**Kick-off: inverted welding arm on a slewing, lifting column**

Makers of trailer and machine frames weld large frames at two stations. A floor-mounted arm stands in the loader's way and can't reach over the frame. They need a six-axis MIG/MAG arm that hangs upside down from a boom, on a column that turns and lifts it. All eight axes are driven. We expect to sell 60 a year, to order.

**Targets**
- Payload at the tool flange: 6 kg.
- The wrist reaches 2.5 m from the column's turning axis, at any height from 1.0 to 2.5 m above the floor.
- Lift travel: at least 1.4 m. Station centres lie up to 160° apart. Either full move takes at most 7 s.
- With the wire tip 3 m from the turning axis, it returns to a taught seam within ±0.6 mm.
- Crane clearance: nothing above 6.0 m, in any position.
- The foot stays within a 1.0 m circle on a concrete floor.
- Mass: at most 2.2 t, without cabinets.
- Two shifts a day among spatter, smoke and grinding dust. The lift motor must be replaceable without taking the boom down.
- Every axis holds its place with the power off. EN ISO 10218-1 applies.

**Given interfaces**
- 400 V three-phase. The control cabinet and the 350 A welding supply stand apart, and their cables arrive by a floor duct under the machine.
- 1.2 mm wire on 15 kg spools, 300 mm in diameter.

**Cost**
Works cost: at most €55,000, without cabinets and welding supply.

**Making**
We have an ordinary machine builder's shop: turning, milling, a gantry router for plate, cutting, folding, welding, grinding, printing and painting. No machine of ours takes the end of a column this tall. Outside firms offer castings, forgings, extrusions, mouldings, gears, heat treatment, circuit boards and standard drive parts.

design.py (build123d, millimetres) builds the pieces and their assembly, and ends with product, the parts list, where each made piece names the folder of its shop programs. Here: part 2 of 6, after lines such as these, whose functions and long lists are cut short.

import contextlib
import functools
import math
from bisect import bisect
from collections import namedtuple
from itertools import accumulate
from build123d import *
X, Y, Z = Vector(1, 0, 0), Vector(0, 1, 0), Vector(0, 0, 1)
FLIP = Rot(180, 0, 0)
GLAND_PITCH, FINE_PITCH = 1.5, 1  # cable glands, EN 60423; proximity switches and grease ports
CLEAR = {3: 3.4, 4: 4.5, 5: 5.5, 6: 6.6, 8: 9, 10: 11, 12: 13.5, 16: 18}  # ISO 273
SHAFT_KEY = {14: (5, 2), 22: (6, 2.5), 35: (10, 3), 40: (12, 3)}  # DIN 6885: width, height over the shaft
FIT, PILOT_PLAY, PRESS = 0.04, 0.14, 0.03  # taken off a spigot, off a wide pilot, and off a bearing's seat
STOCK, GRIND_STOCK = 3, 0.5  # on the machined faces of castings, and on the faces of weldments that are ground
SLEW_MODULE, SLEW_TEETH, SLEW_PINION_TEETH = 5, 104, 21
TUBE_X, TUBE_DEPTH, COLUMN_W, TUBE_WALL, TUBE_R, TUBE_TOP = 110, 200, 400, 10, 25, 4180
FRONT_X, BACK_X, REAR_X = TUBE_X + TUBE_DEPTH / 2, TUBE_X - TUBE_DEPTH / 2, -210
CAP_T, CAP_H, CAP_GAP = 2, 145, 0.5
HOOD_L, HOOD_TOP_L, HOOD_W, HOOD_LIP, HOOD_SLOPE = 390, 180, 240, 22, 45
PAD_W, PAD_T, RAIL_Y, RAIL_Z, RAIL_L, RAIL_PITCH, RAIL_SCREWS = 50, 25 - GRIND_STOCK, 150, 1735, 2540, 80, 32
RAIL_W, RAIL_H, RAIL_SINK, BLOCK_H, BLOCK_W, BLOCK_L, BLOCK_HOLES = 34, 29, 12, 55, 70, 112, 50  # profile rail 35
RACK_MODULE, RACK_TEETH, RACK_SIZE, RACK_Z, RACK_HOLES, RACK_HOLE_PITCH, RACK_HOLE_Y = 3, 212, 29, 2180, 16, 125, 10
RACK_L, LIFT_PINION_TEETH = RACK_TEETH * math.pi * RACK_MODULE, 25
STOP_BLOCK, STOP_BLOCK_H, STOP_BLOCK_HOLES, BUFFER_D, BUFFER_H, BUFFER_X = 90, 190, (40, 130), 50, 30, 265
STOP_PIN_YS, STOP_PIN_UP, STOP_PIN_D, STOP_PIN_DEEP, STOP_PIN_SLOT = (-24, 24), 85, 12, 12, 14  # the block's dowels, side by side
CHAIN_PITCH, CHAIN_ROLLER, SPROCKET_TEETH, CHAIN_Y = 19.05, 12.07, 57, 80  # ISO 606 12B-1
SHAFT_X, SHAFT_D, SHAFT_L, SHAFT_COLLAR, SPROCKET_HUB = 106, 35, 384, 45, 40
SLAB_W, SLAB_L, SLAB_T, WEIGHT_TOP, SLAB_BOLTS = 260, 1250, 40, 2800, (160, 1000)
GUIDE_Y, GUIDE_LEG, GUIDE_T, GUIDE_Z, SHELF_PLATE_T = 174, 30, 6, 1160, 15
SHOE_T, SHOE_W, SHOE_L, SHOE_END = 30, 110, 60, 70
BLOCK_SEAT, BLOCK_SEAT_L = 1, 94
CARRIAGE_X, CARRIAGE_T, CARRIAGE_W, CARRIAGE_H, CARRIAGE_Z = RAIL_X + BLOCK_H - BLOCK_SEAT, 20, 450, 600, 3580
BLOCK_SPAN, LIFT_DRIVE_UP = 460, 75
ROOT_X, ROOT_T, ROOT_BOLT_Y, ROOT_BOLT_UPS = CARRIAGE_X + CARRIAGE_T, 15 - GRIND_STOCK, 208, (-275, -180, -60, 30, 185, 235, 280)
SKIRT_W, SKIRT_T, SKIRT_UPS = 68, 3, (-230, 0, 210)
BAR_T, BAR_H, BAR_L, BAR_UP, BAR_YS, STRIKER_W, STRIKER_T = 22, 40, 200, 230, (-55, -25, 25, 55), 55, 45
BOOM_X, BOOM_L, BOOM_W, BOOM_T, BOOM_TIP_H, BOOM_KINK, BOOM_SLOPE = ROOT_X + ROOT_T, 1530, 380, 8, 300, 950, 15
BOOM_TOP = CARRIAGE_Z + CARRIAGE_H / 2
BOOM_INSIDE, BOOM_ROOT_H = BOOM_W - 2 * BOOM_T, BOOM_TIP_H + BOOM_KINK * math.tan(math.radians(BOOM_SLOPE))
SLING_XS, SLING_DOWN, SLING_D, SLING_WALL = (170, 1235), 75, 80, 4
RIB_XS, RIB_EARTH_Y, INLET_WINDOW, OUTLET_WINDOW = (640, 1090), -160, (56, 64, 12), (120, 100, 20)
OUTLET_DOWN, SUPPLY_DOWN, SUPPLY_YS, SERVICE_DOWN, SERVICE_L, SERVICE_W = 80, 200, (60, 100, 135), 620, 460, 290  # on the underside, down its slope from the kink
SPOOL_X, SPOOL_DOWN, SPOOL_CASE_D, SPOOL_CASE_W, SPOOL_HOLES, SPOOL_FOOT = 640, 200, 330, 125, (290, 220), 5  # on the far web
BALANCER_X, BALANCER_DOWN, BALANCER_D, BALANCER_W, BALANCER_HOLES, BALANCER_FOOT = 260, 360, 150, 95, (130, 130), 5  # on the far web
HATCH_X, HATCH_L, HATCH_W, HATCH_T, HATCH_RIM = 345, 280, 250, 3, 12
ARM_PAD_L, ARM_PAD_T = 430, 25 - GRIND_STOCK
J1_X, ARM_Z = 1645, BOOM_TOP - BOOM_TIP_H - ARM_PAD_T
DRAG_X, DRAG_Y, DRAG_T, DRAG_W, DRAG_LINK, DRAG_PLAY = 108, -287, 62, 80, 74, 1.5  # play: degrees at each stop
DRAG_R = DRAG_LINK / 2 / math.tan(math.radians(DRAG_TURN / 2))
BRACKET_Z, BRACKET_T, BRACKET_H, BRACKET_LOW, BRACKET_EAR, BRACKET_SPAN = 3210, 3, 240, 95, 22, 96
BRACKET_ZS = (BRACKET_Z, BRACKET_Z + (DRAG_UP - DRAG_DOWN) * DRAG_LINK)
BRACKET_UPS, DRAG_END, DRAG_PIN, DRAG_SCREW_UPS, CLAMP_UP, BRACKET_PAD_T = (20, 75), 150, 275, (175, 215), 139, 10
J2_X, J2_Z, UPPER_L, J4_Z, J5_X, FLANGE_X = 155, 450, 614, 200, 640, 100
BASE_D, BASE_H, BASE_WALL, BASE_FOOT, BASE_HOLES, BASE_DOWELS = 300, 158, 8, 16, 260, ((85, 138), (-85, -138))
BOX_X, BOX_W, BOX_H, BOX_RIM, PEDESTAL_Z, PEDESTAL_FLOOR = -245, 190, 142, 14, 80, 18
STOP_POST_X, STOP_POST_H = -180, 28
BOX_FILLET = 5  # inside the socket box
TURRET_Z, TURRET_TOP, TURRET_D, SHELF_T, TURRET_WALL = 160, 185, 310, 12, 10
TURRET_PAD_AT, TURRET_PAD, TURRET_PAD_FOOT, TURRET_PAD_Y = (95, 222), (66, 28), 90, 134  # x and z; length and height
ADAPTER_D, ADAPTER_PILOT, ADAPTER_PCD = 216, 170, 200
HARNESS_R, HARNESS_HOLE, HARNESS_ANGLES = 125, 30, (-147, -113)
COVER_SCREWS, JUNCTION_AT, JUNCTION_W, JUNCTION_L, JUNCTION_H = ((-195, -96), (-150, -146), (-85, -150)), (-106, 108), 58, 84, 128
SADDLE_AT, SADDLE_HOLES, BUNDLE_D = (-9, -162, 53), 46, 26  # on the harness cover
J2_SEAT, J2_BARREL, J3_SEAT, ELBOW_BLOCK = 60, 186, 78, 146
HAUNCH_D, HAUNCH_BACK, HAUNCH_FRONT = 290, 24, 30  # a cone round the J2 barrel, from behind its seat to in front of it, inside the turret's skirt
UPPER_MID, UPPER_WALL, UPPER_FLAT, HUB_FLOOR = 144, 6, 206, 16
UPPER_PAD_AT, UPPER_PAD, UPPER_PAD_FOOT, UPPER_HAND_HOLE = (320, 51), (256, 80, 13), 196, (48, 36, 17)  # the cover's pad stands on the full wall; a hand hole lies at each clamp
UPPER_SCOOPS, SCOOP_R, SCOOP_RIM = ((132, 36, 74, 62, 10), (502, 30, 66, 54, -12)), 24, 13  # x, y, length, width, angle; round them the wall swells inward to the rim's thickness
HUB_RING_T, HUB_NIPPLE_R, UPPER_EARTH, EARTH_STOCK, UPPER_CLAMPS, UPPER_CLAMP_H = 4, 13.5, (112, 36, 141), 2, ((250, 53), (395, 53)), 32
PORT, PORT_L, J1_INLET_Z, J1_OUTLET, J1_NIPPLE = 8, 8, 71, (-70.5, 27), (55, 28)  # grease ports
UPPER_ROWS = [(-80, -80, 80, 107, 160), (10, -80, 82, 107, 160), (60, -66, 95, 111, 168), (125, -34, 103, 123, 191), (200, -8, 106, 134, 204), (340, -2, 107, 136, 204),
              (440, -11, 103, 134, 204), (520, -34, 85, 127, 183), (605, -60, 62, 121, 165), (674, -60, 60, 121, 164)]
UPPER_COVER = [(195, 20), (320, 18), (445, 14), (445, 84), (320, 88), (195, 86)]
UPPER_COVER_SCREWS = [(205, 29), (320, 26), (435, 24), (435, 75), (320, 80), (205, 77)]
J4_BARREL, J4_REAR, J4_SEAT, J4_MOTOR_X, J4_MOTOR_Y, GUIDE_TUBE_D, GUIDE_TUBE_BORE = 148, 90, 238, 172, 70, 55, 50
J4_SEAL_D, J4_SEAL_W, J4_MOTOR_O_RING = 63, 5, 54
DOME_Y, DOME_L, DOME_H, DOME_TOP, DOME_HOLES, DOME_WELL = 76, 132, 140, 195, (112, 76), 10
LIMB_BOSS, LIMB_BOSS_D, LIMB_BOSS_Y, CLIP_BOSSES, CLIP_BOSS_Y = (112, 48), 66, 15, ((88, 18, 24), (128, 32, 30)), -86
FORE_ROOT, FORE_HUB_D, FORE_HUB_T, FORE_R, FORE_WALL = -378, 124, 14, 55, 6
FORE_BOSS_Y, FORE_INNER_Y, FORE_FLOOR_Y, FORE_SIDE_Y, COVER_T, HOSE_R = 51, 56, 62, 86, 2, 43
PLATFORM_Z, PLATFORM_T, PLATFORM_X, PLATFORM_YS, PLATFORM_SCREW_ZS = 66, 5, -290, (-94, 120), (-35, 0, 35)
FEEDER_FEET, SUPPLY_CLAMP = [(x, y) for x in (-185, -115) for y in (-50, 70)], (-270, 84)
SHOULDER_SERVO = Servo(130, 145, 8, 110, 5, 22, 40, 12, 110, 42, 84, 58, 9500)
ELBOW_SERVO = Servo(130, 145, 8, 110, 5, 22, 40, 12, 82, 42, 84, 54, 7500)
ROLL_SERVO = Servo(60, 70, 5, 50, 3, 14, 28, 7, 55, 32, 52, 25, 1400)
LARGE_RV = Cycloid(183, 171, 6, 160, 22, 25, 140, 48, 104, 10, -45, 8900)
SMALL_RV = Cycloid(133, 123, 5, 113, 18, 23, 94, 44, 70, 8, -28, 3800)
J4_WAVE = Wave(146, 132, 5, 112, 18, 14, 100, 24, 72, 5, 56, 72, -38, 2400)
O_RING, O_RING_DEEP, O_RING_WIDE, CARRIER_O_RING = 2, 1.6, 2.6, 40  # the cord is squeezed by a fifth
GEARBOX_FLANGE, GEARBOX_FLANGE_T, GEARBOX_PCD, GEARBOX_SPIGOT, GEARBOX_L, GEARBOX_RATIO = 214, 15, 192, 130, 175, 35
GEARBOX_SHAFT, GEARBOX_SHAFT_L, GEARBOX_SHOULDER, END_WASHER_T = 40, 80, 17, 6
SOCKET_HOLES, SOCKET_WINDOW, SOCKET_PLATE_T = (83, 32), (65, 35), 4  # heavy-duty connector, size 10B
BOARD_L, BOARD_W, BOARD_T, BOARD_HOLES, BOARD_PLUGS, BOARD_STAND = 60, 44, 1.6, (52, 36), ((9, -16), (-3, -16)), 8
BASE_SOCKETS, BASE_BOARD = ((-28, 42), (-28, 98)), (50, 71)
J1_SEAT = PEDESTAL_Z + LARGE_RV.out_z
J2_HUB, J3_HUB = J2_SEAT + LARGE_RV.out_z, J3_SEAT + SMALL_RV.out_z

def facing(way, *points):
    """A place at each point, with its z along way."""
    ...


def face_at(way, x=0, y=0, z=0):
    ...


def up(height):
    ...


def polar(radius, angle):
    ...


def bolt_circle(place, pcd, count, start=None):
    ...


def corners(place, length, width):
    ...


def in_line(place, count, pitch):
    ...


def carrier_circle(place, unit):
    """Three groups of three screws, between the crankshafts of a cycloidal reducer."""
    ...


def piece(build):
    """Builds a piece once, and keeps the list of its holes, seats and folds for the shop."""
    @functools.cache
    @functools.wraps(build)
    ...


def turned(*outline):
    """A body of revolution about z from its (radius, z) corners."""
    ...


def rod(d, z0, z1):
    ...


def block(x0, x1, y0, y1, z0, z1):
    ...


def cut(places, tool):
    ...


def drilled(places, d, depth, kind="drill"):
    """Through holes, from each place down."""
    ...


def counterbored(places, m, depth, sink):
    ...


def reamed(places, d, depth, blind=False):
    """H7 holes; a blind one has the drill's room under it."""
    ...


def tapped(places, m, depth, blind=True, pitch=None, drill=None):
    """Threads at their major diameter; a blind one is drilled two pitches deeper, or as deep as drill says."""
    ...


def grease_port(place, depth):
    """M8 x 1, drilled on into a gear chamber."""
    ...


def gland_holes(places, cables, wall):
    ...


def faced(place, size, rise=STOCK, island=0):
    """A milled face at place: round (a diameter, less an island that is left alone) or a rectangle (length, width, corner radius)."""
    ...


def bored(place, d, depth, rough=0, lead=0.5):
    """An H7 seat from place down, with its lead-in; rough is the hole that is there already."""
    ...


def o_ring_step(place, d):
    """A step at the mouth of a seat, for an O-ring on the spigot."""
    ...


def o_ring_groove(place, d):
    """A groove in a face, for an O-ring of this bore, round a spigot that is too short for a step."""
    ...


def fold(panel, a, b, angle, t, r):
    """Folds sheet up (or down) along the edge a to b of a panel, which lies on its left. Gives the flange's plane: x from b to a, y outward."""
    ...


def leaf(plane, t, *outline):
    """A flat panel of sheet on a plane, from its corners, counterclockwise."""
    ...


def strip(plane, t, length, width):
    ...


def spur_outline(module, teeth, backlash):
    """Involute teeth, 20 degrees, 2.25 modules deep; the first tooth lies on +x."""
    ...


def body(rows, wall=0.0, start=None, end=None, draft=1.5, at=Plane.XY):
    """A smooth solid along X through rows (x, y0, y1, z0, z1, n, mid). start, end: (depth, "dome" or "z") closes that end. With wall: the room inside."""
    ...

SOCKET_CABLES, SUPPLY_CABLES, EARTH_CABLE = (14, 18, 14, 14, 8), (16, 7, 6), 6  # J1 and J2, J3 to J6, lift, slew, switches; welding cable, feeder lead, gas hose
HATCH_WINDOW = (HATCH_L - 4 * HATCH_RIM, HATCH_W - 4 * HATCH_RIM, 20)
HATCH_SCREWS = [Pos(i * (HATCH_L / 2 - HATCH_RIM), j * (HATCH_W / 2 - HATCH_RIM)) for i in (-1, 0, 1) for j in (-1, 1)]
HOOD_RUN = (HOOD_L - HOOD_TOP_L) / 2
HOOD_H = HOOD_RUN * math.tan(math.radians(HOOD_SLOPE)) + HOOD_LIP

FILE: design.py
@piece
def make_hood():
    t, width = CAP_T, HOOD_W - 2 * CAP_T
    back = 2 * t * math.tan(math.radians(HOOD_SLOPE / 2))
    half = HOOD_TOP_L / 2 - back
    with BuildPart() as hood:
        leaf(Plane.XY, t, (-half, -width / 2), (half, -width / 2), (half, width / 2), (-half, width / 2))
        for side in (-1, 1):
            slope, length = fold(Plane.XY, (side * half, -side * width / 2), (side * half, side * width / 2), -HOOD_SLOPE, t, t), HOOD_RUN / math.cos(math.radians(HOOD_SLOPE)) - 2 * back
            strip(slope, t, width, length)
            strip(fold(slope, (width, length), (0, length), HOOD_SLOPE - 90, t, t), t, width, HOOD_LIP - back)
    return hood.part


@piece
def make_hood_side():
    with BuildPart() as side:
        with BuildSketch() as outline:
            Polygon((-HOOD_L / 2, 0), (HOOD_L / 2, 0), (HOOD_L / 2, HOOD_LIP), (HOOD_TOP_L / 2, HOOD_H), (-HOOD_TOP_L / 2, HOOD_H), (-HOOD_L / 2, HOOD_LIP), align=None)
            fillet(outline.vertices().sort_by(Axis.Y)[2:], 2 * CAP_T)
        extrude(amount=CAP_T)
    return side.part


@piece
def make_stop_block():  # two dowels take its load; the boom is parked on it while the lift drive is out
    with BuildPart() as stop:
        Box(STOP_BLOCK, STOP_BLOCK, STOP_BLOCK_H, align=(Align.MIN, Align.CENTER, Align.MIN))
        counterbored(facing(X, *[(STOP_BLOCK, 0, high) for high in STOP_BLOCK_HOLES]), 12, STOP_BLOCK, 40)
        hole, slot = facing(-X, *[(0, y, STOP_PIN_UP) for y in STOP_PIN_YS])
        reamed([hole], STOP_PIN_D, STOP_PIN_DEEP, blind=True)
        faced(slot * up(-STOP_PIN_DEEP), (STOP_PIN_SLOT, STOP_PIN_D + FIT, 5), rise=STOP_PIN_DEEP)  # the slot lies across the load, so both dowels bear
        tapped([Pos(BUFFER_X - FRONT_X, 0, STOP_BLOCK_H)], 10, 23)
    return stop.part


SPROCKET_T, KEY_L, KEY_DEEP = 11, 32, 5
COLLAR_Y = CHAIN_Y - SPROCKET_T / 2
KEY_Y = COLLAR_Y + SPROCKET_HUB / 2 + 2
HEAD_SHAFT_OUTLINE = [(0, -SHAFT_L / 2), (SHAFT_D / 2 - 1, -SHAFT_L / 2), (SHAFT_D / 2, 1 - SHAFT_L / 2), (SHAFT_D / 2, -COLLAR_Y), (SHAFT_COLLAR / 2, -COLLAR_Y),
                      (SHAFT_COLLAR / 2, COLLAR_Y), (SHAFT_D / 2, COLLAR_Y), (SHAFT_D / 2, SHAFT_L / 2 - 1), (SHAFT_D / 2 - 1, SHAFT_L / 2), (0, SHAFT_L / 2)]


@piece
def make_head_shaft():
    with BuildPart() as shaft:
        add(turned(*HEAD_SHAFT_OUTLINE))
        with BuildSketch(Plane.YZ.offset(SHAFT_D / 2 - KEY_DEEP)):
            with Locations((0, -KEY_Y), (0, KEY_Y)):
                SlotOverall(KEY_L, SHAFT_KEY[SHAFT_D][0], rotation=90)
        extrude(amount=KEY_DEEP, mode=Mode.SUBTRACT)
    return shaft.part


def slab_bolts(place):
    return [place * Pos(side * (SLAB_W / 2 - 50), -down) for side in (-1, 1) for down in SLAB_BOLTS]


@piece
def make_slab(middle=False):
    """A third of the counterweight: x across, y up, its top at y = 0."""
    with BuildPart() as slab:
        with BuildSketch():
            Rectangle(SLAB_W, SLAB_L, align=(Align.CENTER, Align.MAX))
        extrude(amount=SLAB_T)
        drilled(slab_bolts(up(SLAB_T)), CLEAR[12], SLAB_T)
        if middle:
            tapped(facing(Y, (-CHAIN_Y, 0, SLAB_T / 2), (CHAIN_Y, 0, SLAB_T / 2)), 12, 24)
        else:
            tapped([face_at(X * side, side * SLAB_W / 2, -down, SLAB_T / 2) for side in (-1, 1) for down in (SHOE_END, SLAB_L - SHOE_END)], 8, 16)
    return slab.part


SHOE_PLAY = 2.5  # between the slot's floor and the guide's edge, on each side: the guides stay as welded
SHOE_SLOT, SHOE_SLOT_DEEP = GUIDE_T + 1, SLAB_W / 2 + SHOE_T - (GUIDE_Y - GUIDE_LEG) + SHOE_PLAY
SHOE_SINK, SLEEVE_D, SLEEVE_COLLAR_D, SLEEVE_COLLAR_T = 12, 12, 16, 2


@piece
def make_guide_shoe():
    with BuildPart() as shoe:
        Box(SHOE_W, SHOE_L, SHOE_T, align=(Align.CENTER, Align.CENTER, Align.MIN))
        faced(up(SHOE_T - SHOE_SLOT_DEEP), (SHOE_SLOT, SHOE_L + 14, 3), SHOE_SLOT_DEEP)
        holes = in_line(up(SHOE_T), 2, 2 * SLAB_T)
        drilled(holes, SLEEVE_D, SHOE_T)
        drilled(holes, SLEEVE_COLLAR_D + 1, SHOE_SINK + SLEEVE_COLLAR_T, "sink")
    return shoe.part


PINION_L = GEARBOX_SHAFT_L - GEARBOX_SHOULDER + 1
PINIONS = {"slew": (SLEW_MODULE, SLEW_PINION_TEETH, 42, 70), "lift": (RACK_MODULE, LIFT_PINION_TEETH, 36, 60)}  # module, teeth, face, hub
BACKLASH = {"slew": 0.02, "lift": 0.15}  # each gear's share


def pinion_outline(axis):
    module, teeth, face, hub = PINIONS[axis]
    tip, bore, length = module * (teeth / 2 + 1), GEARBOX_SHAFT / 2, PINION_L
    return [(bore + 0.5, 0), (hub / 2 - 1, 0), (hub / 2, 1), (hub / 2, length - face), (tip, length - face), (tip, length), (bore + 0.5, length), (bore, length - 0.5), (bore, 0.5)]


@piece
def make_pinion(axis):
    width, height = SHAFT_KEY[GEARBOX_SHAFT]
    with BuildPart() as pinion:
        add(turned(*pinion_outline(axis)))
        extrude(spur_outline(*PINIONS[axis][:2], BACKLASH[axis]), amount=PINION_L, dir=Z, mode=Mode.INTERSECT)
        add(block(0, GEARBOX_SHAFT / 2 + height + 0.3, -width / 2, width / 2, 0, PINION_L), mode=Mode.SUBTRACT)
    return pinion.part


@piece
def make_end_washer():
    with BuildPart() as washer:
        with BuildSketch():
            Circle(26)
            Circle(CLEAR[10] / 2, mode=Mode.SUBTRACT)
        extrude(amount=END_WASHER_T)
    return washer.part


# ---------------------------------------------------------------- carriage and boom

BLOCKS = [(i * RAIL_Y, j * BLOCK_SPAN / 2) for i in (-1, 1) for j in (-1, 1)]
ROOT_BOLTS = [Pos(side * ROOT_BOLT_Y, high) for side in (-1, 1) for high in ROOT_BOLT_UPS]
ROOT_DOWELS = [Pos(side * ROOT_BOLT_Y, -120) for side in (-1, 1)]
BAR_SCREWS = [Pos(y, BAR_UP) for y in BAR_YS]
STRIKERS, STRIKER_YS = [Pos(0, side * (CARRIAGE_H - BAR_H) / 2) for side in (-1, 1)], (-14, 14)
STRIKER_SCREWS = [striker * Pos(y, 0) for striker in STRIKERS for y in STRIKER_YS]
SKIRT_SCREWS = [face_at(X * side, side * CARRIAGE_W / 2, high, CARRIAGE_T / 2) for side in (-1, 1) for high in SKIRT_UPS]
BLOCK_SINK, BAR_SINK, CARRIAGE_CLAMPS = 9, 11, (300, 240)


@piece
def make_carriage_plate():
    with BuildPart() as plate:
        with BuildSketch():
            Rectangle(CARRIAGE_W, CARRIAGE_H)
        extrude(amount=CARRIAGE_T)
        top = up(CARRIAGE_T)
        bored(top * Pos(0, LIFT_DRIVE_UP), GEARBOX_SPIGOT, CARRIAGE_T, GEARBOX_SPIGOT - 6, 1)
        for at in BLOCKS:  # the near seats locate their blocks, and the far ones leave them free to follow their rail
            faced(Pos(*at, BLOCK_SEAT) * FLIP * Rot(0, 0, 90), (BLOCK_SEAT_L, BLOCK_W + (0.1 if at[0] < 0 else 3), 5), rise=BLOCK_SEAT)
            counterbored(corners(top * Pos(*at), BLOCK_HOLES, BLOCK_HOLES), 8, CARRIAGE_T, BLOCK_SINK)
        counterbored([top * p for p in BAR_SCREWS + STRIKER_SCREWS], 10, CARRIAGE_T, BAR_SINK)
        tapped([top * p for p in ROOT_BOLTS] + bolt_circle(top * Pos(0, LIFT_DRIVE_UP), GEARBOX_PCD, 4, 0), 12, CARRIAGE_T, blind=False)
        reamed([top * p for p in ROOT_DOWELS], 10, CARRIAGE_T)
        drilled(corners(top, *CARRIAGE_CLAMPS), CLEAR[6], CARRIAGE_T)  # to hold it on the mill
        tapped(SKIRT_SCREWS, 5, 11)
    return plate.part


@piece
def make_skirt():
    with BuildPart() as skirt:
        with BuildSketch():
            with Locations((CARRIAGE_T / 2, 0)):
                RectangleRounded(SKIRT_W, CARRIAGE_H, 3, align=(Align.MAX, Align.CENTER))
            with Locations([(0, high) for high in SKIRT_UPS]):
                Circle(CLEAR[5] / 2, mode=Mode.SUBTRACT)
        extrude(amount=SKIRT_T)
    return skirt.part


@piece
def make_chain_bar():  # low enough for the anchors to stay under the sprockets with the top buffer pressed flat
    with BuildPart() as bar:
        Box(BAR_L, BAR_H, BAR_T, align=(Align.CENTER, Align.CENTER, Align.MAX))
        tapped([Pos(y, 0) for y in BAR_YS], 10, BAR_T, blind=False)
        tapped(facing(Y, (-CHAIN_Y, BAR_H / 2, -BAR_T / 2), (CHAIN_Y, BAR_H / 2, -BAR_T / 2)), 12, 24)
    return bar.part


@piece
def make_striker():  # one lands on each buffer
    with BuildPart() as striker:
        Box(STRIKER_W, BAR_H, STRIKER_T, align=(Align.CENTER, Align.CENTER, Align.MAX))
        tapped([Pos(y, 0) for y in STRIKER_YS], 10, 20)
    return striker.part


@piece
def make_root_flange():  # ground after welding; the screws' heads stand 9 mm off the webs, clear of the 6 mm fillets
    with BuildPart() as flange:
        with BuildSketch():
            Rectangle(CARRIAGE_W, CARRIAGE_H)
            with Locations((0, LIFT_DRIVE_UP)):
                RectangleRounded(310, 240, 40, mode=Mode.SUBTRACT)
        extrude(amount=ROOT_T)
        drilled([up(ROOT_T) * p for p in ROOT_BOLTS], CLEAR[12], ROOT_T)
        reamed([up(ROOT_T) * p for p in ROOT_DOWELS], 10, ROOT_T)
    return flange.part


BOOM_END = BOOM_L - BOOM_T
BOOM_INLET = (DRAG_X + 2 * DRAG_R - BOOM_X, BRACKET_ZS[1] + BRACKET_LOW / 2 - BOOM_TOP)


@piece
def make_web(inlet=False):
    """A side of the boom: x from the root, y down from the top."""
    with BuildPart() as web:
        with BuildSketch():
            Polygon((0, 0), (0, -BOOM_ROOT_H), (BOOM_KINK, -BOOM_TIP_H), (BOOM_END, -BOOM_TIP_H), (BOOM_END, 0), align=None)
            with Locations([(x, -SLING_DOWN) for x in SLING_XS]):
                Circle(SLING_D / 2 + 0.05, mode=Mode.SUBTRACT)
            if inlet:
                with Locations(BOOM_INLET):
                    RectangleRounded(*INLET_WINDOW, mode=Mode.SUBTRACT)
        extrude(amount=BOOM_T)
        if not inlet:
            tapped(corners(face_at(-Z, SPOOL_X, -SPOOL_DOWN), *SPOOL_HOLES), 8, BOOM_T, blind=False)
            tapped(corners(face_at(-Z, BALANCER_X, -BALANCER_DOWN), *BALANCER_HOLES), 6, BOOM_T, blind=False)
    return web.part


@piece
def make_boom_top():
    with BuildPart() as top:
        with BuildSketch():
            Rectangle(BOOM_END, BOOM_INSIDE, align=(Align.MIN, Align.CENTER))
            with Locations((HATCH_X, 0)):
                RectangleRounded(*HATCH_WINDOW, mode=Mode.SUBTRACT)
        extrude(amount=BOOM_T)
        tapped([Pos(HATCH_X, 0, BOOM_T) * p for p in HATCH_SCREWS], 5, BOOM_T, blind=False)
    return top.part


def on_ramp(down, y=0):
    """A place on the boom's sloping underside, looking out."""
    return Pos(BOOM_KINK, 0) * Rot(0, -BOOM_SLOPE, 0) * Pos(-down, y) * FLIP


SUPPLY_GLANDS = [on_ramp(SUPPLY_DOWN, y) for y in SUPPLY_YS]
SERVICE_SCREWS = [Pos(i * (SERVICE_L / 2 - HATCH_RIM) / 3, j * (SERVICE_W / 2 - HATCH_RIM)) for i in (-3, -1, 1, 3) for j in (-1, 1)]


@piece
def make_boom_bottom():
    """x from the root; its level part lies on z = 0."""
    r, slope, y = 12, math.radians(BOOM_SLOPE), BOOM_INSIDE / 2
    back = r * math.tan(slope / 2)
    with BuildPart() as bottom:
        leaf(Plane.XY, BOOM_T, (BOOM_KINK + back, -y), (BOOM_END, -y), (BOOM_END, y), (BOOM_KINK + back, y))
        ramp = fold(Plane.XY, (BOOM_KINK + back, y), (BOOM_KINK + back, -y), -BOOM_SLOPE, BOOM_T, r)
        strip(ramp, BOOM_T, BOOM_INSIDE, (BOOM_KINK - BOOM_T * math.sin(slope)) / math.cos(slope) - back)
        with BuildSketch():
            with Locations((J1_X - BOOM_X, 0)):
                RectangleRounded(320, 310, 20)
        extrude(amount=BOOM_T, mode=Mode.SUBTRACT)
        with BuildSketch(Plane(on_ramp(0))):  # for the arm's cables, and for the lift servo to come out downward
            with Locations((-OUTLET_DOWN, 0)):
                RectangleRounded(*OUTLET_WINDOW)
            with Locations((-SERVICE_DOWN, 0)):
                RectangleRounded(SERVICE_L - 4 * HATCH_RIM, SERVICE_W - 4 * HATCH_RIM, 20)
        extrude(amount=-BOOM_T, mode=Mode.SUBTRACT)
        gland_holes(SUPPLY_GLANDS, SUPPLY_CABLES, BOOM_T)
        tapped([on_ramp(SERVICE_DOWN) * p for p in SERVICE_SCREWS], 5, BOOM_T, blind=False)
    return bottom.part


@piece
def make_service_cover():
    with BuildPart() as cover:
        with BuildSketch():
            RectangleRounded(SERVICE_L, SERVICE_W, 6)
            with Locations(SERVICE_SCREWS):
                Circle(CLEAR[5] / 2, mode=Mode.SUBTRACT)
        extrude(amount=HATCH_T)
    return cover.part


@piece
def make_boom_end():
    with BuildPart() as end:
        with BuildSketch():
            Rectangle(BOOM_W, BOOM_TIP_H, align=(Align.CENTER, Align.MAX))
        extrude(amount=BOOM_T)
    return end.part


@piece
def make_boom_rib():
    with BuildPart() as rib:
        with BuildSketch() as plan:
            Rectangle(BOOM_INSIDE, BOOM_TIP_H - 2 * BOOM_T)
            chamfer(plan.vertices(), 15)
            RectangleRounded(260, 180, 50, mode=Mode.SUBTRACT)
        extrude(amount=BOOM_T)
        tapped([Pos(RIB_EARTH_Y, 0) * FLIP], 6, BOOM_T, blind=False)
    return rib.part


@piece
def make_sling_tube():
    with BuildPart() as tube:
        with BuildSketch():
            Circle(SLING_D / 2)
            Circle(SLING_D / 2 - SLING_WALL, mode=Mode.SUBTRACT)
        extrude(amount=BOOM_W / 2, both=True)
    return tube.part


@piece
def make_arm_pad():
    """Its origin is on J1, on the face that takes the arm, which is ground after welding."""
    with BuildPart() as pad:
        with BuildSketch():
            with Locations((BOOM_X + BOOM_L - J1_X, 0)):
                Rectangle(ARM_PAD_L, BOOM_W, align=(Align.MAX, Align.CENTER))
        extrude(amount=ARM_PAD_T)
        tapped(corners(FLIP, BASE_HOLES, BASE_HOLES), 16, ARM_PAD_T, blind=False)
        reamed([FLIP * Pos(*at) for at in BASE_DOWELS], 12, 12, blind=True)
    return pad.part


@piece
def make_hatch():
    with BuildPart() as hatch:
        with BuildSketch():
            RectangleRounded(HATCH_L, HATCH_W, 6)
            with Locations(HATCH_SCREWS):
                Circle(CLEAR[5] / 2, mode=Mode.SUBTRACT)
        extrude(amount=HATCH_T)
    return hatch.part


@piece
def make_bracket_pad():
    with BuildPart() as pad:
        with BuildSketch():
            Rectangle(BRACKET_SPAN + 20, BRACKET_LOW, align=(Align.CENTER, Align.MIN))
            with Locations((0, BRACKET_LOW / 2)):
                RectangleRounded(*INLET_WINDOW, mode=Mode.SUBTRACT)
        extrude(amount=BRACKET_PAD_T)
        tapped([Pos(side * BRACKET_SPAN / 2, high, BRACKET_PAD_T) for side in (-1, 1) for high in BRACKET_UPS], 6, BRACKET_PAD_T, blind=False)
    return pad.part


BRACKET_Y = DRAG_Y - DRAG_W / 2 - BRACKET_T
BRACKET_REACH = -BRACKET_Y - COLUMN_W / 2


def bracket_cheek(plane, reach):
    """x up from its foot, y from the back plate toward the wall."""
    t, tall = BRACKET_T, reach - BRACKET_REACH + DRAG_W + 2 + 3 * BRACKET_T
    leaf(plane, t, (0, 0), (BRACKET_H, 0), (BRACKET_H, tall - 30), (BRACKET_LOW + 60, tall), (BRACKET_LOW + 2 * t, tall), (BRACKET_LOW, tall + 2 * t), (BRACKET_LOW, reach), (0, reach))


@piece
def make_drag_bracket():
    """Holds an end of the drag chain: x across, y up, z toward the wall."""
    t, half = BRACKET_T, DRAG_T / 2 + 1
    reach = BRACKET_REACH - 4 * t
    with BuildPart() as bracket:
        leaf(Plane.XY, t, (t - half, 0), (half + t, 0), (half + t, BRACKET_H), (t - half, BRACKET_H))
        cheek = fold(Plane.XY, (t - half, BRACKET_H), (t - half, 0), 90, t, t)
        bracket_cheek(cheek, reach)
        strip(fold(cheek, (BRACKET_LOW, reach), (0, reach), -90, t, t), t, BRACKET_LOW, BRACKET_EAR - 2)
        drilled([Pos(-BRACKET_SPAN / 2, high, BRACKET_REACH) for high in BRACKET_UPS] + [Pos(0, high, t) for high in (CLAMP_UP, *DRAG_SCREW_UPS)], CLEAR[6], t, "laser")
    return bracket.part


BRACKET_STAY = Location(Plane((DRAG_T / 2 + 1, 0, BRACKET_T), x_dir=Y, z_dir=X))


@piece
def make_drag_stay():  # the bracket's other cheek, welded on: the U is too deep for the brake
    t = BRACKET_T
    reach = BRACKET_REACH - 3 * t
    with BuildPart() as stay:
        bracket_cheek(Plane.XY, reach)
        strip(fold(Plane.XY, (BRACKET_LOW, reach), (0, reach), 90, t, t), t, BRACKET_LOW, BRACKET_EAR - 2)
        drilled([BRACKET_STAY.inverse() * Pos(BRACKET_SPAN / 2, high, BRACKET_REACH) for high in BRACKET_UPS], CLEAR[6], t, "laser")
    return stay.part

# ---------------------------------------------------------------- arm base and turret
# The foundry's fillets in the inside corners of the castings are not drawn

J1_UNIT, J2_UNIT = face_at(-Z, z=J1_SEAT), face_at(-Y, J2_X, -J2_SEAT, J2_Z)
BOX_FACE = face_at(-X, BOX_X, 0, BOX_H / 2)
BOX_SCREWS = [BOX_FACE * Pos(x, y) for x in (-88, 88) for y in (-55, 0, 55)]
HARNESS_HOLES = facing(-Z, *[(*polar(HARNESS_R, angle), TURRET_Z) for angle in HARNESS_ANGLES])
SADDLE = face_at(Y, *SADDLE_AT) * Rot(0, 0, 90)
FOOT_HOLES = corners(up(BASE_FOOT), BASE_HOLES, BASE_HOLES)
JUNCTION_SCREWS = [Pos(JUNCTION_AT[0] + dx, JUNCTION_AT[1] + dy, TURRET_TOP - 1) for dx, dy in ((38, 10), (-38, -10))]
J1_INLET, J1_DRAIN = face_at(-X, -LARGE_RV.out_d / 2 - 6.5, 0, J1_INLET_Z), Pos(*J1_OUTLET, -LARGE_RV.motor_z)
J2_DRAIN = face_at(X, J2_X + J2_BARREL / 2, 30 - J2_SEAT, J2_Z)

def base_skin():
    """Foot, drum, socket box and stop post, all drafted from the mounting face."""
    with BuildPart() as skin:
        with BuildSketch(Plane.XY.offset(-STOCK)):
            RectangleRounded(BASE_D + 6, BASE_D + 6, 22)
        extrude(amount=BASE_FOOT + 2 + STOCK, taper=2)
        add(turned((0, 0), (BASE_D / 2 + 1.5, 0), (BASE_D / 2 - 2, BASE_H + STOCK), (0, BASE_H + STOCK)))
        with BuildSketch(Plane.XY.offset(-STOCK)):
            with Locations((BOX_X - 5.5, 0)):
                RectangleRounded(170, BOX_W + 8, 10, align=(Align.MIN, Align.CENTER))
        extrude(amount=BOX_H + STOCK, taper=1.5)
        with BuildSketch(Plane.XY.offset(BOX_H)):
            with Locations((STOP_POST_X, 0)):
                RectangleRounded(26, 24, 6)
        extrude(amount=STOP_POST_H, taper=2)
    return skin.part


def base_room():
    """The ring round the pedestal in which the harness coils, and the socket box; both run out as core prints."""
    inside, pedestal = BASE_D / 2 - BASE_WALL, LARGE_RV.out_d / 2 + 7
    with BuildPart() as room:
        with BuildSketch(Plane.XZ) as ring:
            Polygon((0, PEDESTAL_Z + 6), (pedestal - 1, PEDESTAL_Z + 6), (pedestal + 1, 11), (inside + 1, 11), (inside - 2, BASE_H + 40), (0, BASE_H + 40), align=None)
            fillet(ring.vertices().group_by(Axis.Y)[0], 6)
        revolve(axis=Axis.Z)
        with BuildSketch(Plane.YZ.offset(BOX_X - 45)):
            with Locations((0, BOX_H / 2)):
                RectangleRounded(BOX_W - 2 * BOX_RIM, BOX_H - 2 * BOX_RIM + 4, BOX_FILLET)
        extrude(amount=185)
    return room.part


def base_hollow():
    """Under the pedestal, for the heads of the carrier screws; it runs out as a core print."""
    top = PEDESTAL_Z - PEDESTAL_FLOOR - STOCK
    return turned((0, -40), (67, -40), (69, -STOCK), (66.5, top), (0, top))


@piece
def make_arm_base():
    with BuildPart() as base:
        add(base_skin())
        add([base_room(), base_hollow()], mode=Mode.SUBTRACT)
        faced(face_at(-Z, -48), (430, 330, 10))
        under = face_at(-Z, z=PEDESTAL_Z - PEDESTAL_FLOOR)
        faced(under, 130)
        reamed(facing(-Z, *BASE_DOWELS), 12, 10, blind=True)
        faced(up(BASE_H), BASE_D + 16, island=BASE_D - 40)
        faced(up(PEDESTAL_Z + 3), LARGE_RV.out_d + 24, island=LARGE_RV.out_d - 16)
        bored(up(PEDESTAL_Z + 6), LARGE_RV.out_d, 6)
        drilled(carrier_circle(up(PEDESTAL_Z), LARGE_RV), CLEAR[LARGE_RV.out_m], PEDESTAL_FLOOR + STOCK)
        for hole in FOOT_HOLES:
            faced(hole, 34)
        drilled([p * up(-BASE_FOOT) * FLIP for p in FOOT_HOLES], CLEAR[16], BASE_FOOT + 3)
        faced(BOX_FACE, (BOX_W + 30, BOX_H + 24, 10), rise=8)
        tapped(BOX_SCREWS, 5, 10)
        drilled([Pos(-10, 0, PEDESTAL_Z)], 9, PEDESTAL_Z - J1_INLET_Z + 4, "sink")  # grease enters by the carrier's bore
        grease_port(J1_INLET, -J1_INLET.position.X - 10)
    return base.part


@piece
def make_socket_plate():
    with BuildPart() as plate:
        with BuildSketch():
            RectangleRounded(BOX_W, BOX_H - 4, 8)
            with Locations([(y, z - BOX_H / 2) for y, z in BASE_SOCKETS]):
                RectangleRounded(*SOCKET_WINDOW, 3, mode=Mode.SUBTRACT)
            with Locations([BOX_FACE.inverse() * p for p in BOX_SCREWS]):
                Circle(CLEAR[5] / 2, mode=Mode.SUBTRACT)
        extrude(amount=SOCKET_PLATE_T)
        for y, z in BASE_SOCKETS:
            tapped(corners(Pos(y, z - BOX_H / 2, SOCKET_PLATE_T), *SOCKET_HOLES), 4, SOCKET_PLATE_T, blind=False)
        tapped([Pos(J1_NIPPLE[0], J1_NIPPLE[1] - BOX_H / 2, SOCKET_PLATE_T)], PORT, SOCKET_PLATE_T, blind=False, pitch=FINE_PITCH)
        tapped(corners(Pos(BASE_BOARD[0], BASE_BOARD[1] - BOX_H / 2, SOCKET_PLATE_T), *BOARD_HOLES), 3, SOCKET_PLATE_T, blind=False)
    return plate.part


@piece
def make_battery_board():  # keeps the encoders' turn counts with the power off
    with BuildPart() as board:
        with BuildSketch():
            Rectangle(BOARD_L, BOARD_W)
            with GridLocations(*BOARD_HOLES, 2, 2):
                Circle(1.6, mode=Mode.SUBTRACT)
            with Locations((-23.25, 10), (23.25, -2)):  # for the AA holder's pegs
                Circle(1.3, mode=Mode.SUBTRACT)
        extrude(amount=BOARD_T)
    return board.part


ADAPTER_OUTLINE = [(LARGE_RV.spigot / 2 + 1, 0), (ADAPTER_D / 2 - 1, 0), (ADAPTER_D / 2, 1), (ADAPTER_D / 2, TURRET_Z - J1_SEAT), ((ADAPTER_PILOT - PILOT_PLAY) / 2, TURRET_Z - J1_SEAT),
                   ((ADAPTER_PILOT - PILOT_PLAY) / 2, -LARGE_RV.motor_z - 1), (ADAPTER_PILOT / 2 - 1, -LARGE_RV.motor_z), (ELBOW_SERVO.spigot / 2 + O_RING_DEEP, -LARGE_RV.motor_z),
                   (ELBOW_SERVO.spigot / 2 + O_RING_DEEP, -LARGE_RV.motor_z - O_RING_WIDE), (ELBOW_SERVO.spigot / 2, -LARGE_RV.motor_z - O_RING_WIDE),
                   (ELBOW_SERVO.spigot / 2, LARGE_RV.spigot_l + 1), (LARGE_RV.spigot / 2, LARGE_RV.spigot_l + 1), (LARGE_RV.spigot / 2, 1)]


@piece
def make_motor_adapter():  # carries the J1 motor and reducer under the turret
    with BuildPart() as adapter:
        add(turned(*ADAPTER_OUTLINE))
        tapped(bolt_circle(FLIP, LARGE_RV.pcd, 12), LARGE_RV.m, 13)
        drilled(bolt_circle(FLIP, ADAPTER_PCD, 8), CLEAR[8], TURRET_Z - J1_SEAT)
        tapped(bolt_circle(up(-LARGE_RV.motor_z), ELBOW_SERVO.pcd, 4), ELBOW_SERVO.m, 15)
        grease_port(J1_DRAIN, -LARGE_RV.motor_z - LARGE_RV.spigot_l)
    return adapter.part


TURRET_ROWS = [(175, -146, 150, -148, 148, 2), (250, -90, 172, -128, 140, 2.1), (320, -10, 198, -98, 112, 2.3), (385, 58, 226, -66, 62, 2.6), (440, 80, 240, -56, 10, 3)]


@functools.cache
def turret_casting():
    upright = Plane((0, 0, 0), x_dir=Z, z_dir=Y)
    ring_y = -J2_SEAT - LARGE_RV.motor_z
    haunch = turned((0, -HAUNCH_BACK), (J2_BARREL / 2 - STOCK, -HAUNCH_BACK), (HAUNCH_D / 2, HAUNCH_FRONT), (0, HAUNCH_FRONT)).moved(J2_UNIT)
    with BuildPart() as turret:
        add(body(TURRET_ROWS, at=upright))
        with BuildSketch(Plane.XZ.offset(-TURRET_PAD_FOOT)):  # pad on the skirt, hollowed with it
            with Locations(TURRET_PAD_AT):
                SlotOverall(*TURRET_PAD)
        extrude(amount=TURRET_PAD_FOOT - TURRET_PAD_Y)
        add(body(TURRET_ROWS[:4], TURRET_WALL, at=upright).cut(haunch), mode=Mode.SUBTRACT)  # the wall swells inward, and carries the barrel behind the milled seat
        with BuildSketch(Plane.XZ.offset(-ring_y)):  # the skirt is cut away round the shoulder motor
            Polygon((-200, 170), (-12, 170), (-12, 236), (190, 356), (300, 356), (300, 600), (-200, 600), align=None)
        extrude(amount=-200, mode=Mode.SUBTRACT)
        with BuildSketch(Plane.XZ.offset(-ring_y)):  # and the buttress behind
            Polygon((-200, 170), (-4, 170), (-4, 236), (38, 316), (76, 366), (76, 600), (-200, 600), align=None)
        extrude(amount=200, mode=Mode.SUBTRACT)
        with BuildSketch(Plane.XY.offset(170)):  # the well of the J1 motor
            RectangleRounded(150, 150, 30)
        extrude(amount=195, mode=Mode.SUBTRACT)
        with BuildSketch(Plane.XZ.offset(-ring_y + 2)):  # web under the barrel
            Polygon((88, 180), (140, 180), (166, 250), (190, 320), (214, 385), (78, 420), (78, 215), align=None)
        extrude(amount=14)
        add(rod(J2_BARREL, LARGE_RV.motor_z - STOCK, STOCK).moved(J2_UNIT))
        add(turned((0, TURRET_Z - STOCK), (TURRET_D / 2, TURRET_Z - STOCK), (TURRET_D / 2, TURRET_TOP - 4), (TURRET_D / 2 - 4, TURRET_TOP), (0, TURRET_TOP)))
        with BuildSketch(Plane.XY.offset(TURRET_TOP - SHELF_T)) as shelf:
            Polygon((-10, 120), (-60, 156), (-160, 156), (-160, -40), (-216, -70), (-216, -125), (-172, -166), (-10, -166), align=None)
            fillet(shelf.vertices(), 14)
        extrude(amount=SHELF_T + 1)
        add(block(140, 176, -12, 12, TURRET_Z + 1, TURRET_TOP - 5))  # meets the stop post
        add(turned((0, 0), (12, 0), (9, 48), (0, 48)).moved(Rot(0, 0, -25) * face_at(X, 135, 0, 212)))  # lug for the zero mark
        add(turned((0, 150), (ADAPTER_PILOT / 2 - STOCK, 150), (ADAPTER_PILOT / 2 - STOCK, 190), (0, 190)), mode=Mode.SUBTRACT)
        add(rod(SHOULDER_SERVO.spigot - 2 * STOCK, LARGE_RV.motor_z - 10, 10).moved(J2_UNIT), mode=Mode.SUBTRACT)
        add(rod(LARGE_RV.spigot - 2 * STOCK, STOCK - LARGE_RV.spigot_l - 1, 40).moved(J2_UNIT), mode=Mode.SUBTRACT)
    return turret.part


@piece
def make_turret():
    with BuildPart() as turret:
        add(turret_casting())
        under = face_at(-Z, z=TURRET_Z)
        faced(under, TURRET_D + 10, island=ADAPTER_PILOT - 20)
        bored(under, ADAPTER_PILOT, 16, ADAPTER_PILOT - 2 * STOCK)
        tapped(bolt_circle(under, ADAPTER_PCD, 8), 8, 17)
        drilled(HARNESS_HOLES, HARNESS_HOLE, TURRET_TOP - TURRET_Z + 1, "sink")
        for place in [Pos(x, y, TURRET_TOP - 1) for x, y in COVER_SCREWS] + JUNCTION_SCREWS:
            tapped([place * up(2)], 5, 9)
        faced(J2_UNIT, J2_BARREL + 6, rise=30, island=LARGE_RV.spigot - 20)
        bored(J2_UNIT, LARGE_RV.spigot, LARGE_RV.spigot_l + 1, SHOULDER_SERVO.spigot - 2 * STOCK, 1)
        tapped(bolt_circle(J2_UNIT, LARGE_RV.pcd, 12), LARGE_RV.m, 13)
        motor = J2_UNIT * up(LARGE_RV.motor_z) * FLIP
        faced(motor, J2_BARREL + 2, island=SHOULDER_SERVO.spigot - 20)
        bored(motor, SHOULDER_SERVO.spigot, -LARGE_RV.motor_z - LARGE_RV.spigot_l, SHOULDER_SERVO.spigot - 2 * STOCK)
        o_ring_step(motor, SHOULDER_SERVO.spigot)
        tapped(bolt_circle(motor, SHOULDER_SERVO.pcd, 4), SHOULDER_SERVO.m, 15)
        grease_port(J2_DRAIN, (J2_BARREL - SHOULDER_SERVO.spigot) / 2 + 2)
    return turret.part


@piece
def make_harness_cover():
    top, wall, floor = 80, 3, 5
    with BuildPart() as cover:
        with BuildSketch() as plan:
            Polygon((-214, -76), (-214, -124), (-171, -165), (-14, -165), (-14, -76), align=None)
            fillet(plan.vertices().sort_by(Axis.X)[:3], 22)
        extrude(amount=top)
        fillet(cover.edges().group_by(Axis.Z)[-1], 6)
        with BuildSketch():
            add(plan.sketch)
            offset(amount=-wall)
        extrude(amount=top - wall - 1, mode=Mode.SUBTRACT)
        with BuildSketch(Plane.XZ.offset(165)) as cheek:  # shields the harness on its way to the upper arm
            Polygon((-45, 0), (50, 0), (74, 78), (26, 120), (-4, 120), (-45, 72), align=None)
            fillet(cheek.vertices().group_by(Axis.Y)[-1] + cheek.vertices().sort_by(Axis.X)[-2:], 10)
        extrude(amount=-wall)
        add(block(-20, -10, -160, -110, 22, top - 5), mode=Mode.SUBTRACT)  # way out for the harness
        add(block(-125, -45, -82, -70, 0, 50), mode=Mode.SUBTRACT)  # and for the leads of J1 and J2
        with Locations(COVER_SCREWS):  # wells for the screws
            Cylinder(9, top - 2, align=(Align.CENTER, Align.CENTER, Align.MIN))
        wells = [Pos(x, y) for x, y in COVER_SCREWS]
        cut(wells, rod(12, floor, top + 1))
        cut(wells, rod(CLEAR[5], 0, floor))
        cut(in_line(SADDLE, 2, SADDLE_HOLES), rod(CLEAR[4], -wall, 0))
    return cover.part


@piece
def make_junction_box():
    """Holds the spare loop of the J2 lead."""
    wall, ears = 3, [(p.position.X - JUNCTION_AT[0], p.position.Y - JUNCTION_AT[1]) for p in JUNCTION_SCREWS]
    with BuildPart() as box:
        with BuildSketch():
            for x, y in ears:
                with Locations((x - math.copysign(6, x), y)):
                    SlotOverall(28, 16)
            with Locations(ears):
                Circle(CLEAR[5] / 2, mode=Mode.SUBTRACT)
        extrude(amount=5)
        for less, mode in ((0, Mode.ADD), (wall, Mode.SUBTRACT)):
            with BuildSketch(Plane.XZ):
                Rectangle(JUNCTION_W - 2 * less, JUNCTION_H - JUNCTION_W / 2, align=(Align.CENTER, Align.MIN))
                with Locations((0, JUNCTION_H - JUNCTION_W / 2)):
                    Circle(JUNCTION_W / 2 - less)
            extrude(amount=JUNCTION_L / 2 - less, both=True, mode=mode)
        add(block(-20, 20, -JUNCTION_L / 2 - 1, -JUNCTION_L / 2 + 5, 0, 100), mode=Mode.SUBTRACT)
    return box.part


# ---------------------------------------------------------------- upper arm: x from J2 to J3, z outward

UPPER_HUBS = ((0, LARGE_RV, J2_HUB, 126), (UPPER_L, SMALL_RV, J3_HUB, 90))  # x, reducer, face, recess


def upper_rows(first=0, last=None):
    return [(*row, 4.5, UPPER_MID) for row in UPPER_ROWS[first:last]]


@functools.cache
def upper_arm_skin():
    with BuildPart() as skin:
        add(body(upper_rows(), start=(80, "z"), end=(60, "z")))
        for x, unit, face, recess in UPPER_HUBS:
            wide = unit.out_d / 2 + 6
            add(turned((0, face - 6), (wide - 1, face - 6), (wide, face + 12), (0, face + 12)).moved(Pos(x, 0)))
        with BuildSketch(Plane.XY.offset(UPPER_PAD_FOOT)):  # the cover's pad: only this is faced
            with Locations(UPPER_PAD_AT):
                RectangleRounded(*UPPER_PAD)
        extrude(amount=UPPER_FLAT + STOCK - UPPER_PAD_FOOT, taper=2)
    return skin.part


def hub_recesses():
    """For the heads of the carrier screws; they run out as core prints."""
    return [turned((0, face + HUB_FLOOR + STOCK), (recess / 2 - 2, face + HUB_FLOOR + STOCK), (recess / 2 - 4, 200), (0, 200)).moved(Pos(x, 0)) for x, _, face, recess in UPPER_HUBS]


def upper_arm_windows():
    with BuildPart() as windows:
        with BuildSketch(Plane.XY.offset(160)):
            for x, y, length, width, angle in UPPER_SCOOPS:
                with Locations((x, y)):
                    RectangleRounded(length, width, SCOOP_R, rotation=angle)
            with Locations(UPPER_CLAMPS):
                RectangleRounded(*UPPER_HAND_HOLE)
        extrude(amount=70, taper=2)
    return windows.part


@functools.cache
def upper_arm_room():
    """The hollow, with its windows: two rimmed scoops for the harness and two hand holes under the cover. Between them the box is closed."""
    rows, swells = [(84, -55, 98, 115, 176), *UPPER_ROWS[3:8], (556, -45, 76, 124, 174)], (1, 1, 0.5, 0, 0.5, 1, 1)
    with BuildPart() as room:
        add(body([(*row[:4], row[4] - swell * (SCOOP_RIM - UPPER_WALL), 4.5) for row, swell in zip(rows, swells)], UPPER_WALL))
        for x, y in UPPER_COVER_SCREWS:
            add(turned((0, 183), (6, 183), (9, 207), (0, 207)).moved(Pos(x, y)), mode=Mode.SUBTRACT)
        add(upper_arm_windows())
        add(turned((0, -22), (11, -22), (9, EARTH_STOCK), (0, EARTH_STOCK)).moved(Pos(*UPPER_EARTH)), mode=Mode.SUBTRACT)  # boss for the earth lead
    return room.part


@piece
def make_upper_arm():
    with BuildPart() as arm:
        add(upper_arm_skin())
        add([upper_arm_room(), *hub_recesses()], mode=Mode.SUBTRACT)
        for x, unit, face, recess in UPPER_HUBS:
            faced(face_at(-Z, x, 0, face - 3), unit.out_d + 24, island=unit.out_d - 16)
            bored(face_at(-Z, x, 0, face - 6), unit.out_d, 6)
            floor = Pos(x, 0, face + HUB_FLOOR)
            faced(floor, recess, rise=45)
            drilled(carrier_circle(floor, unit), CLEAR[unit.out_m], HUB_FLOOR + 6)
            tapped([floor], 5, 10)
            tapped([floor * Pos(0, HUB_NIPPLE_R)], 6, HUB_FLOOR, blind=False)  # grease enters by the carrier's bore
        faced(Pos(*UPPER_EARTH), 24, rise=EARTH_STOCK)
        tapped([Pos(*UPPER_EARTH)], 6, 9)
        faced(Pos(*UPPER_PAD_AT, UPPER_FLAT), (290, 110, 10))
        tapped([Pos(x, y, UPPER_FLAT) for x, y in UPPER_COVER_SCREWS], 4, 10)
    return arm.part


@piece
def make_upper_arm_cover():
    with BuildPart() as cover:
        with BuildSketch() as plan:
            Polygon(*UPPER_COVER, align=None)
            fillet(plan.vertices().group_by(Axis.X)[0] + plan.vertices().group_by(Axis.X)[-1], 10)
            with Locations(UPPER_COVER_SCREWS):
                Circle(CLEAR[4] / 2, mode=Mode.SUBTRACT)
            with Locations(UPPER_CLAMPS):  # the harness is clamped to its inside
                Circle(CLEAR[6] / 2, mode=Mode.SUBTRACT)
        extrude(amount=COVER_T)
    return cover.part


@piece
def make_hub_ring(unit, recess):  # spreads the load of the carrier screws' heads over the aluminium
    with BuildPart() as ring:
        with BuildSketch():
            Circle(recess / 2 - 1)
            Circle(unit.out_pcd - recess / 2 + 1, mode=Mode.SUBTRACT)
            with Locations(carrier_circle(up(0), unit)):
                Circle(CLEAR[unit.out_m] / 2, mode=Mode.SUBTRACT)
        extrude(amount=HUB_RING_T)
    return ring.part


HUB_CAP_H = {126: 33, 90: 27}


@piece
def make_hub_cap(recess):
    top, r = HUB_CAP_H[recess], recess / 2 - 0.5
    with BuildPart() as cap:
        add(turned((CLEAR[5] / 2, 0), (8, 0), (8, top - 3), (r - 2.5, top - 3), (r - 2.5, top - 14), (r, top - 14), (r, top - 2), (r - 2, top), (5.5, top), (5.5, 4), (CLEAR[5] / 2, 4)))
    return cap.part


# ---------------------------------------------------------------- elbow: origin on J3

J3_UNIT, J4_UNIT = face_at(-Y, y=-J3_SEAT), face_at(X, J4_SEAT, 0, J4_Z)
J4_MOTOR, DOME_FACE = face_at(-Y, J4_MOTOR_X, -J4_MOTOR_Y, J4_Z), face_at(-Y, J4_MOTOR_X - 8, -DOME_Y, J4_Z)
J4_BACK, LIMB_CAP = face_at(-X, J4_REAR, 0, J4_Z), face_at(Y, LIMB_BOSS[0], LIMB_BOSS_Y, LIMB_BOSS[1])
PLATFORM_SCREWS = facing(-X, *[(-ELBOW_BLOCK / 2, -J3_SEAT + 14, z) for z in PLATFORM_SCREW_ZS])
J3_DRAIN, J4_FILLER = Pos(0, SMALL_RV.spigot_l + 2.5 - J3_SEAT, ELBOW_BLOCK / 2), Pos(J4_MOTOR_X - 20, 0, J4_Z + J4_BARREL / 2)
J4_DRAIN = face_at(Y, J4_MOTOR_X - 20, J4_BARREL / 2, J4_Z)
J3_CLIP, DOME_STUB, STUB_L, STUB_BORE = face_at(-Y, CLIP_BOSSES[0][0], CLIP_BOSS_Y, CLIP_BOSSES[0][1]), face_at(-Y, -18, -30, 50) * Rot(0, -20, 0), 50, 36
LIMB_ROWS = [(-5, -10, 86, -76, -53, 3), (60, -30, 89, -80, -44, 3), (130, -8, 89, -84, -14, 3), (200, -22, 88, -74, 20, 3), (262, 0, 84, -48, 32, 2.6), (296, 30, 76, -26, 22, 2.4)]


@functools.cache
def elbow_casting():
    slant = Plane((0, 0, 0), x_dir=(1, 0, 1), z_dir=Y)
    motor_y = -J3_SEAT - SMALL_RV.motor_z
    along = lambda solid: solid.moved(face_at(X, z=J4_Z))
    r = J4_BARREL / 2
    with BuildPart() as elbow:
        add(body(LIMB_ROWS, at=slant))
        add(block(J4_SEAT + 2, 400, -100, 100, 0, 300), mode=Mode.SUBTRACT)
        with BuildSketch(Plane.XZ.offset(-motor_y - STOCK)):
            RectangleRounded(ELBOW_BLOCK + 2 * STOCK, ELBOW_BLOCK, 30)
        extrude(amount=-SMALL_RV.motor_z + 2 * STOCK)
        add(rod(LIMB_BOSS_D, -70, STOCK).moved(LIMB_CAP))
        for x, z, d in CLIP_BOSSES:
            add(rod(d, -20, 0).moved(face_at(-Y, x, CLIP_BOSS_Y, z)))
        add(body([(112, -12, 89, -84, -22, 3), *LIMB_ROWS[2:4], (225, -16, 87, -66, 26, 3)], 7, at=slant), mode=Mode.SUBTRACT)
        add(rod(40, -50, 10).moved(LIMB_CAP), mode=Mode.SUBTRACT)
        add(along(turned((0, J4_REAR - STOCK), (42, J4_REAR - STOCK), (46, J4_REAR + 2), (r - 12, J4_REAR + 4), (r - 3, J4_REAR + 10), (r, J4_REAR + 22), (r, J4_SEAT + STOCK), (0, J4_SEAT + STOCK))))
        with BuildSketch(Plane(DOME_FACE * up(STOCK))):
            RectangleRounded(DOME_L, DOME_H, 34)
        extrude(amount=-50)
        add(along(turned((0, J4_REAR - 10), (GUIDE_TUBE_D / 2 - STOCK, J4_REAR - 10), (GUIDE_TUBE_D / 2 - STOCK, J4_REAR + 14), (r - 22, J4_REAR + 14), (r - 14, J4_REAR + 24), (r - 14, J4_SEAT - 26),
                         (J4_WAVE.spigot / 2 - STOCK, J4_SEAT - 19), (J4_WAVE.spigot / 2 - STOCK, J4_SEAT + 10), (0, J4_SEAT + 10))), mode=Mode.SUBTRACT)
        add(rod(ROLL_SERVO.spigot - 2 * STOCK, -30, 20).moved(J4_MOTOR), mode=Mode.SUBTRACT)
        add(rod(ELBOW_SERVO.spigot - 2 * STOCK, -50, 20).moved(J3_UNIT), mode=Mode.SUBTRACT)
    return elbow.part


@piece
def make_elbow():
    with BuildPart() as elbow:
        add(elbow_casting())
        faced(J3_UNIT, (ELBOW_BLOCK + 14, ELBOW_BLOCK + 8, 24), rise=8)
        bored(J3_UNIT, SMALL_RV.spigot, SMALL_RV.spigot_l + 1, ELBOW_SERVO.spigot - 2 * STOCK, 1)
        tapped(bolt_circle(J3_UNIT, SMALL_RV.pcd, 12), SMALL_RV.m, 12)
        faced(DOME_FACE, (DOME_L + 4, DOME_H + 4, 30))
        faced(J4_MOTOR, (66, 66, 6), rise=DOME_Y - J4_MOTOR_Y)
        bored(J4_MOTOR, ROLL_SERVO.spigot, 17, ROLL_SERVO.spigot - 2 * STOCK)
        o_ring_groove(J4_MOTOR, J4_MOTOR_O_RING)
        tapped(bolt_circle(J4_MOTOR, ROLL_SERVO.pcd, 4), ROLL_SERVO.m, 9)
        tapped(corners(DOME_FACE, *DOME_HOLES), 4, 9)
        motor = J3_UNIT * up(SMALL_RV.motor_z) * FLIP
        faced(motor, (ELBOW_SERVO.side + 6, ELBOW_SERVO.side + 6, 20), rise=40)
        bored(motor, ELBOW_SERVO.spigot, 10, ELBOW_SERVO.spigot - 2 * STOCK)
        o_ring_step(motor, ELBOW_SERVO.spigot)
        tapped(bolt_circle(motor, ELBOW_SERVO.pcd, 4), ELBOW_SERVO.m, 15)
        faced(LIMB_CAP, LIMB_BOSS_D + 4)
        tapped(bolt_circle(LIMB_CAP, 53, 4), 4, 10)
        faced(J4_UNIT, J4_BARREL + 6, rise=30, island=J4_WAVE.spigot - 20)
        bored(J4_UNIT, J4_WAVE.spigot, J4_WAVE.spigot_l + 6, J4_WAVE.spigot - 2 * STOCK, 1)
        o_ring_step(J4_UNIT, J4_WAVE.spigot)
        tapped(bolt_circle(J4_UNIT, J4_WAVE.pcd, 12), J4_WAVE.m, 13)
        faced(J4_BACK, 94)
        bored(J4_BACK, GUIDE_TUBE_D, 15, GUIDE_TUBE_D - 2 * STOCK)
        o_ring_step(J4_BACK, GUIDE_TUBE_D)
        tapped(bolt_circle(J4_BACK, 68, 4), 4, 8)
        faced(PLATFORM_SCREWS[1], (50, 140, 10))
        tapped(PLATFORM_SCREWS, 6, 11)
        tapped([J3_CLIP], 6, 10)
        grease_port(J3_DRAIN, (ELBOW_BLOCK - ELBOW_SERVO.spigot) / 2 + 2)
        grease_port(J4_FILLER, 16)
        grease_port(J4_DRAIN, 16)
    return elbow.part


@piece
def make_limb_cap():
    with BuildPart() as cap:
        with BuildSketch():
            Circle(LIMB_BOSS_D / 2)
            with PolarLocations(53 / 2, 4, 45):
                Circle(CLEAR[4] / 2, mode=Mode.SUBTRACT)
        extrude(amount=COVER_T)
    return cap.part


@piece
def make_motor_dome():
    """Covers the J4 motor; the wrist harness comes in by the stub and leaves by the spout behind."""
    high, wall = DOME_TOP - DOME_Y, 3
    upright = Plane((0, 0, 0), x_dir=Z, z_dir=Y)
    rows = [(0, -48, 58, -60, 60, 4), (50, -46, 56, -56, 56, 4), (92, -41, 52, -49, 49, 4), (high - 8, -37, 49, -44, 44, 4), (high, -29, 42, -36, 36, 4)]
    spout, wells = face_at(-X, -30, 0, 40), corners(up(5), *DOME_HOLES)
    room = body([(-1, *rows[0][1:]), *rows[1:4], (high - wall, -33, 45, -40, 40, 4)], wall, at=upright)  # follows the rounded rim
    with BuildPart() as dome:
        with BuildSketch():
            RectangleRounded(DOME_L, DOME_H, 34)
        extrude(amount=5)
        add(body([(2, *rows[0][1:]), *rows[1:]], at=upright))
        add([rod(STUB_BORE + 8, 0, STUB_L).moved(DOME_STUB), turned((0, 0), (27, 0), (27, 66), (20, 78), (0, 78)).moved(spout)])
        add(room.cut(*(rod(DOME_WELL + 2 * wall, -high, high).moved(p) for p in wells)), mode=Mode.SUBTRACT)  # the wall goes on behind the screws' wells
        add([rod(STUB_BORE, 0, STUB_L + 1).moved(DOME_STUB), turned((0, 0), (23, 0), (23, 64), (15, 75), (15, 79), (0, 79)).moved(spout)], mode=Mode.SUBTRACT)
        cut(wells, rod(DOME_WELL, 0, high))
        cut(wells, rod(CLEAR[4], -5, 0))
    return dome.part


GUIDE_TUBE_R, GUIDE_TUBE_END = (GUIDE_TUBE_D - FIT) / 2, J4_REAR - J4_SEAT - J4_WAVE.out_z + 1
GUIDE_TUBE_OUTLINE = [(GUIDE_TUBE_BORE / 2 + 3, 6), (GUIDE_TUBE_BORE / 2, 3), (GUIDE_TUBE_BORE / 2, GUIDE_TUBE_END), (GUIDE_TUBE_R - 0.8, GUIDE_TUBE_END),
                      (GUIDE_TUBE_R, GUIDE_TUBE_END + 1.5), (GUIDE_TUBE_R, 0), (40, 0), (40, 6)]


@piece
def make_guide_tube():  # keeps the hose and the wrist leads off the turning bore, and is the inner wall of the J4 grease chamber: the lip seal runs on its end
    with BuildPart() as tube:
        add(turned(*GUIDE_TUBE_OUTLINE))
        drilled(bolt_circle(up(6), 68, 4), CLEAR[4], 6)
    return tube.part


@piece
def make_feeder_bracket():
    """Its platform lies on z = 0 to PLATFORM_T, folded down at the elbow and along both sides."""
    t, (y0, y1) = PLATFORM_T, PLATFORM_YS
    x1, near, far = -ELBOW_BLOCK / 2 - 2 * t, y0 + 2 * t, y1 - 2 * t
    with BuildPart() as bracket:
        start, end = PLATFORM_X + 45, x1 - 6
        leaf(Plane.XY, t, (PLATFORM_X, near + 8), (start, near + 8), (start, near), (end, near), (end, near + 6), (x1, near + 6), (x1, far - 6), (end, far - 6), (end, far), (start, far), (start, far - 8), (PLATFORM_X, far - 8))
        width = far - near - 12
        back = fold(Plane.XY, (x1, near + 6), (x1, far - 6), -90, t, t)
        leaf(back, t, (0, 0), (width, 0), (width, 106), (width - 34, 106), (width - 90, 30), (0, 30))
        cheek = fold(Plane.XY, (start, near), (end, near), -90, t, t)
        leaf(cheek, t, (0, 0), (end - start, 0), (end - start, 30), (75, 34), (18, 106), (0, 106))
        strip(fold(Plane.XY, (end, far), (start, far), -90, t, t), t, end - start, 30)
        drilled([up(t - PLATFORM_Z) * p * up(t) for p in PLATFORM_SCREWS], CLEAR[6], t, "laser")
        drilled([Pos(x, y, t) for x, y in (*FEEDER_FEET, SUPPLY_CLAMP)], CLEAR[6], t, "laser")
    return bracket.part


# ---------------------------------------------------------------- forearm and wrist: origin where J4, J5 and J6 meet

J4_OUTPUT, J5_UNIT, J6_UNIT = face_at(X, FORE_ROOT), face_at(Y, y=FORE_FLOOR_Y), face_at(-Y, y=-FORE_FLOOR_Y)
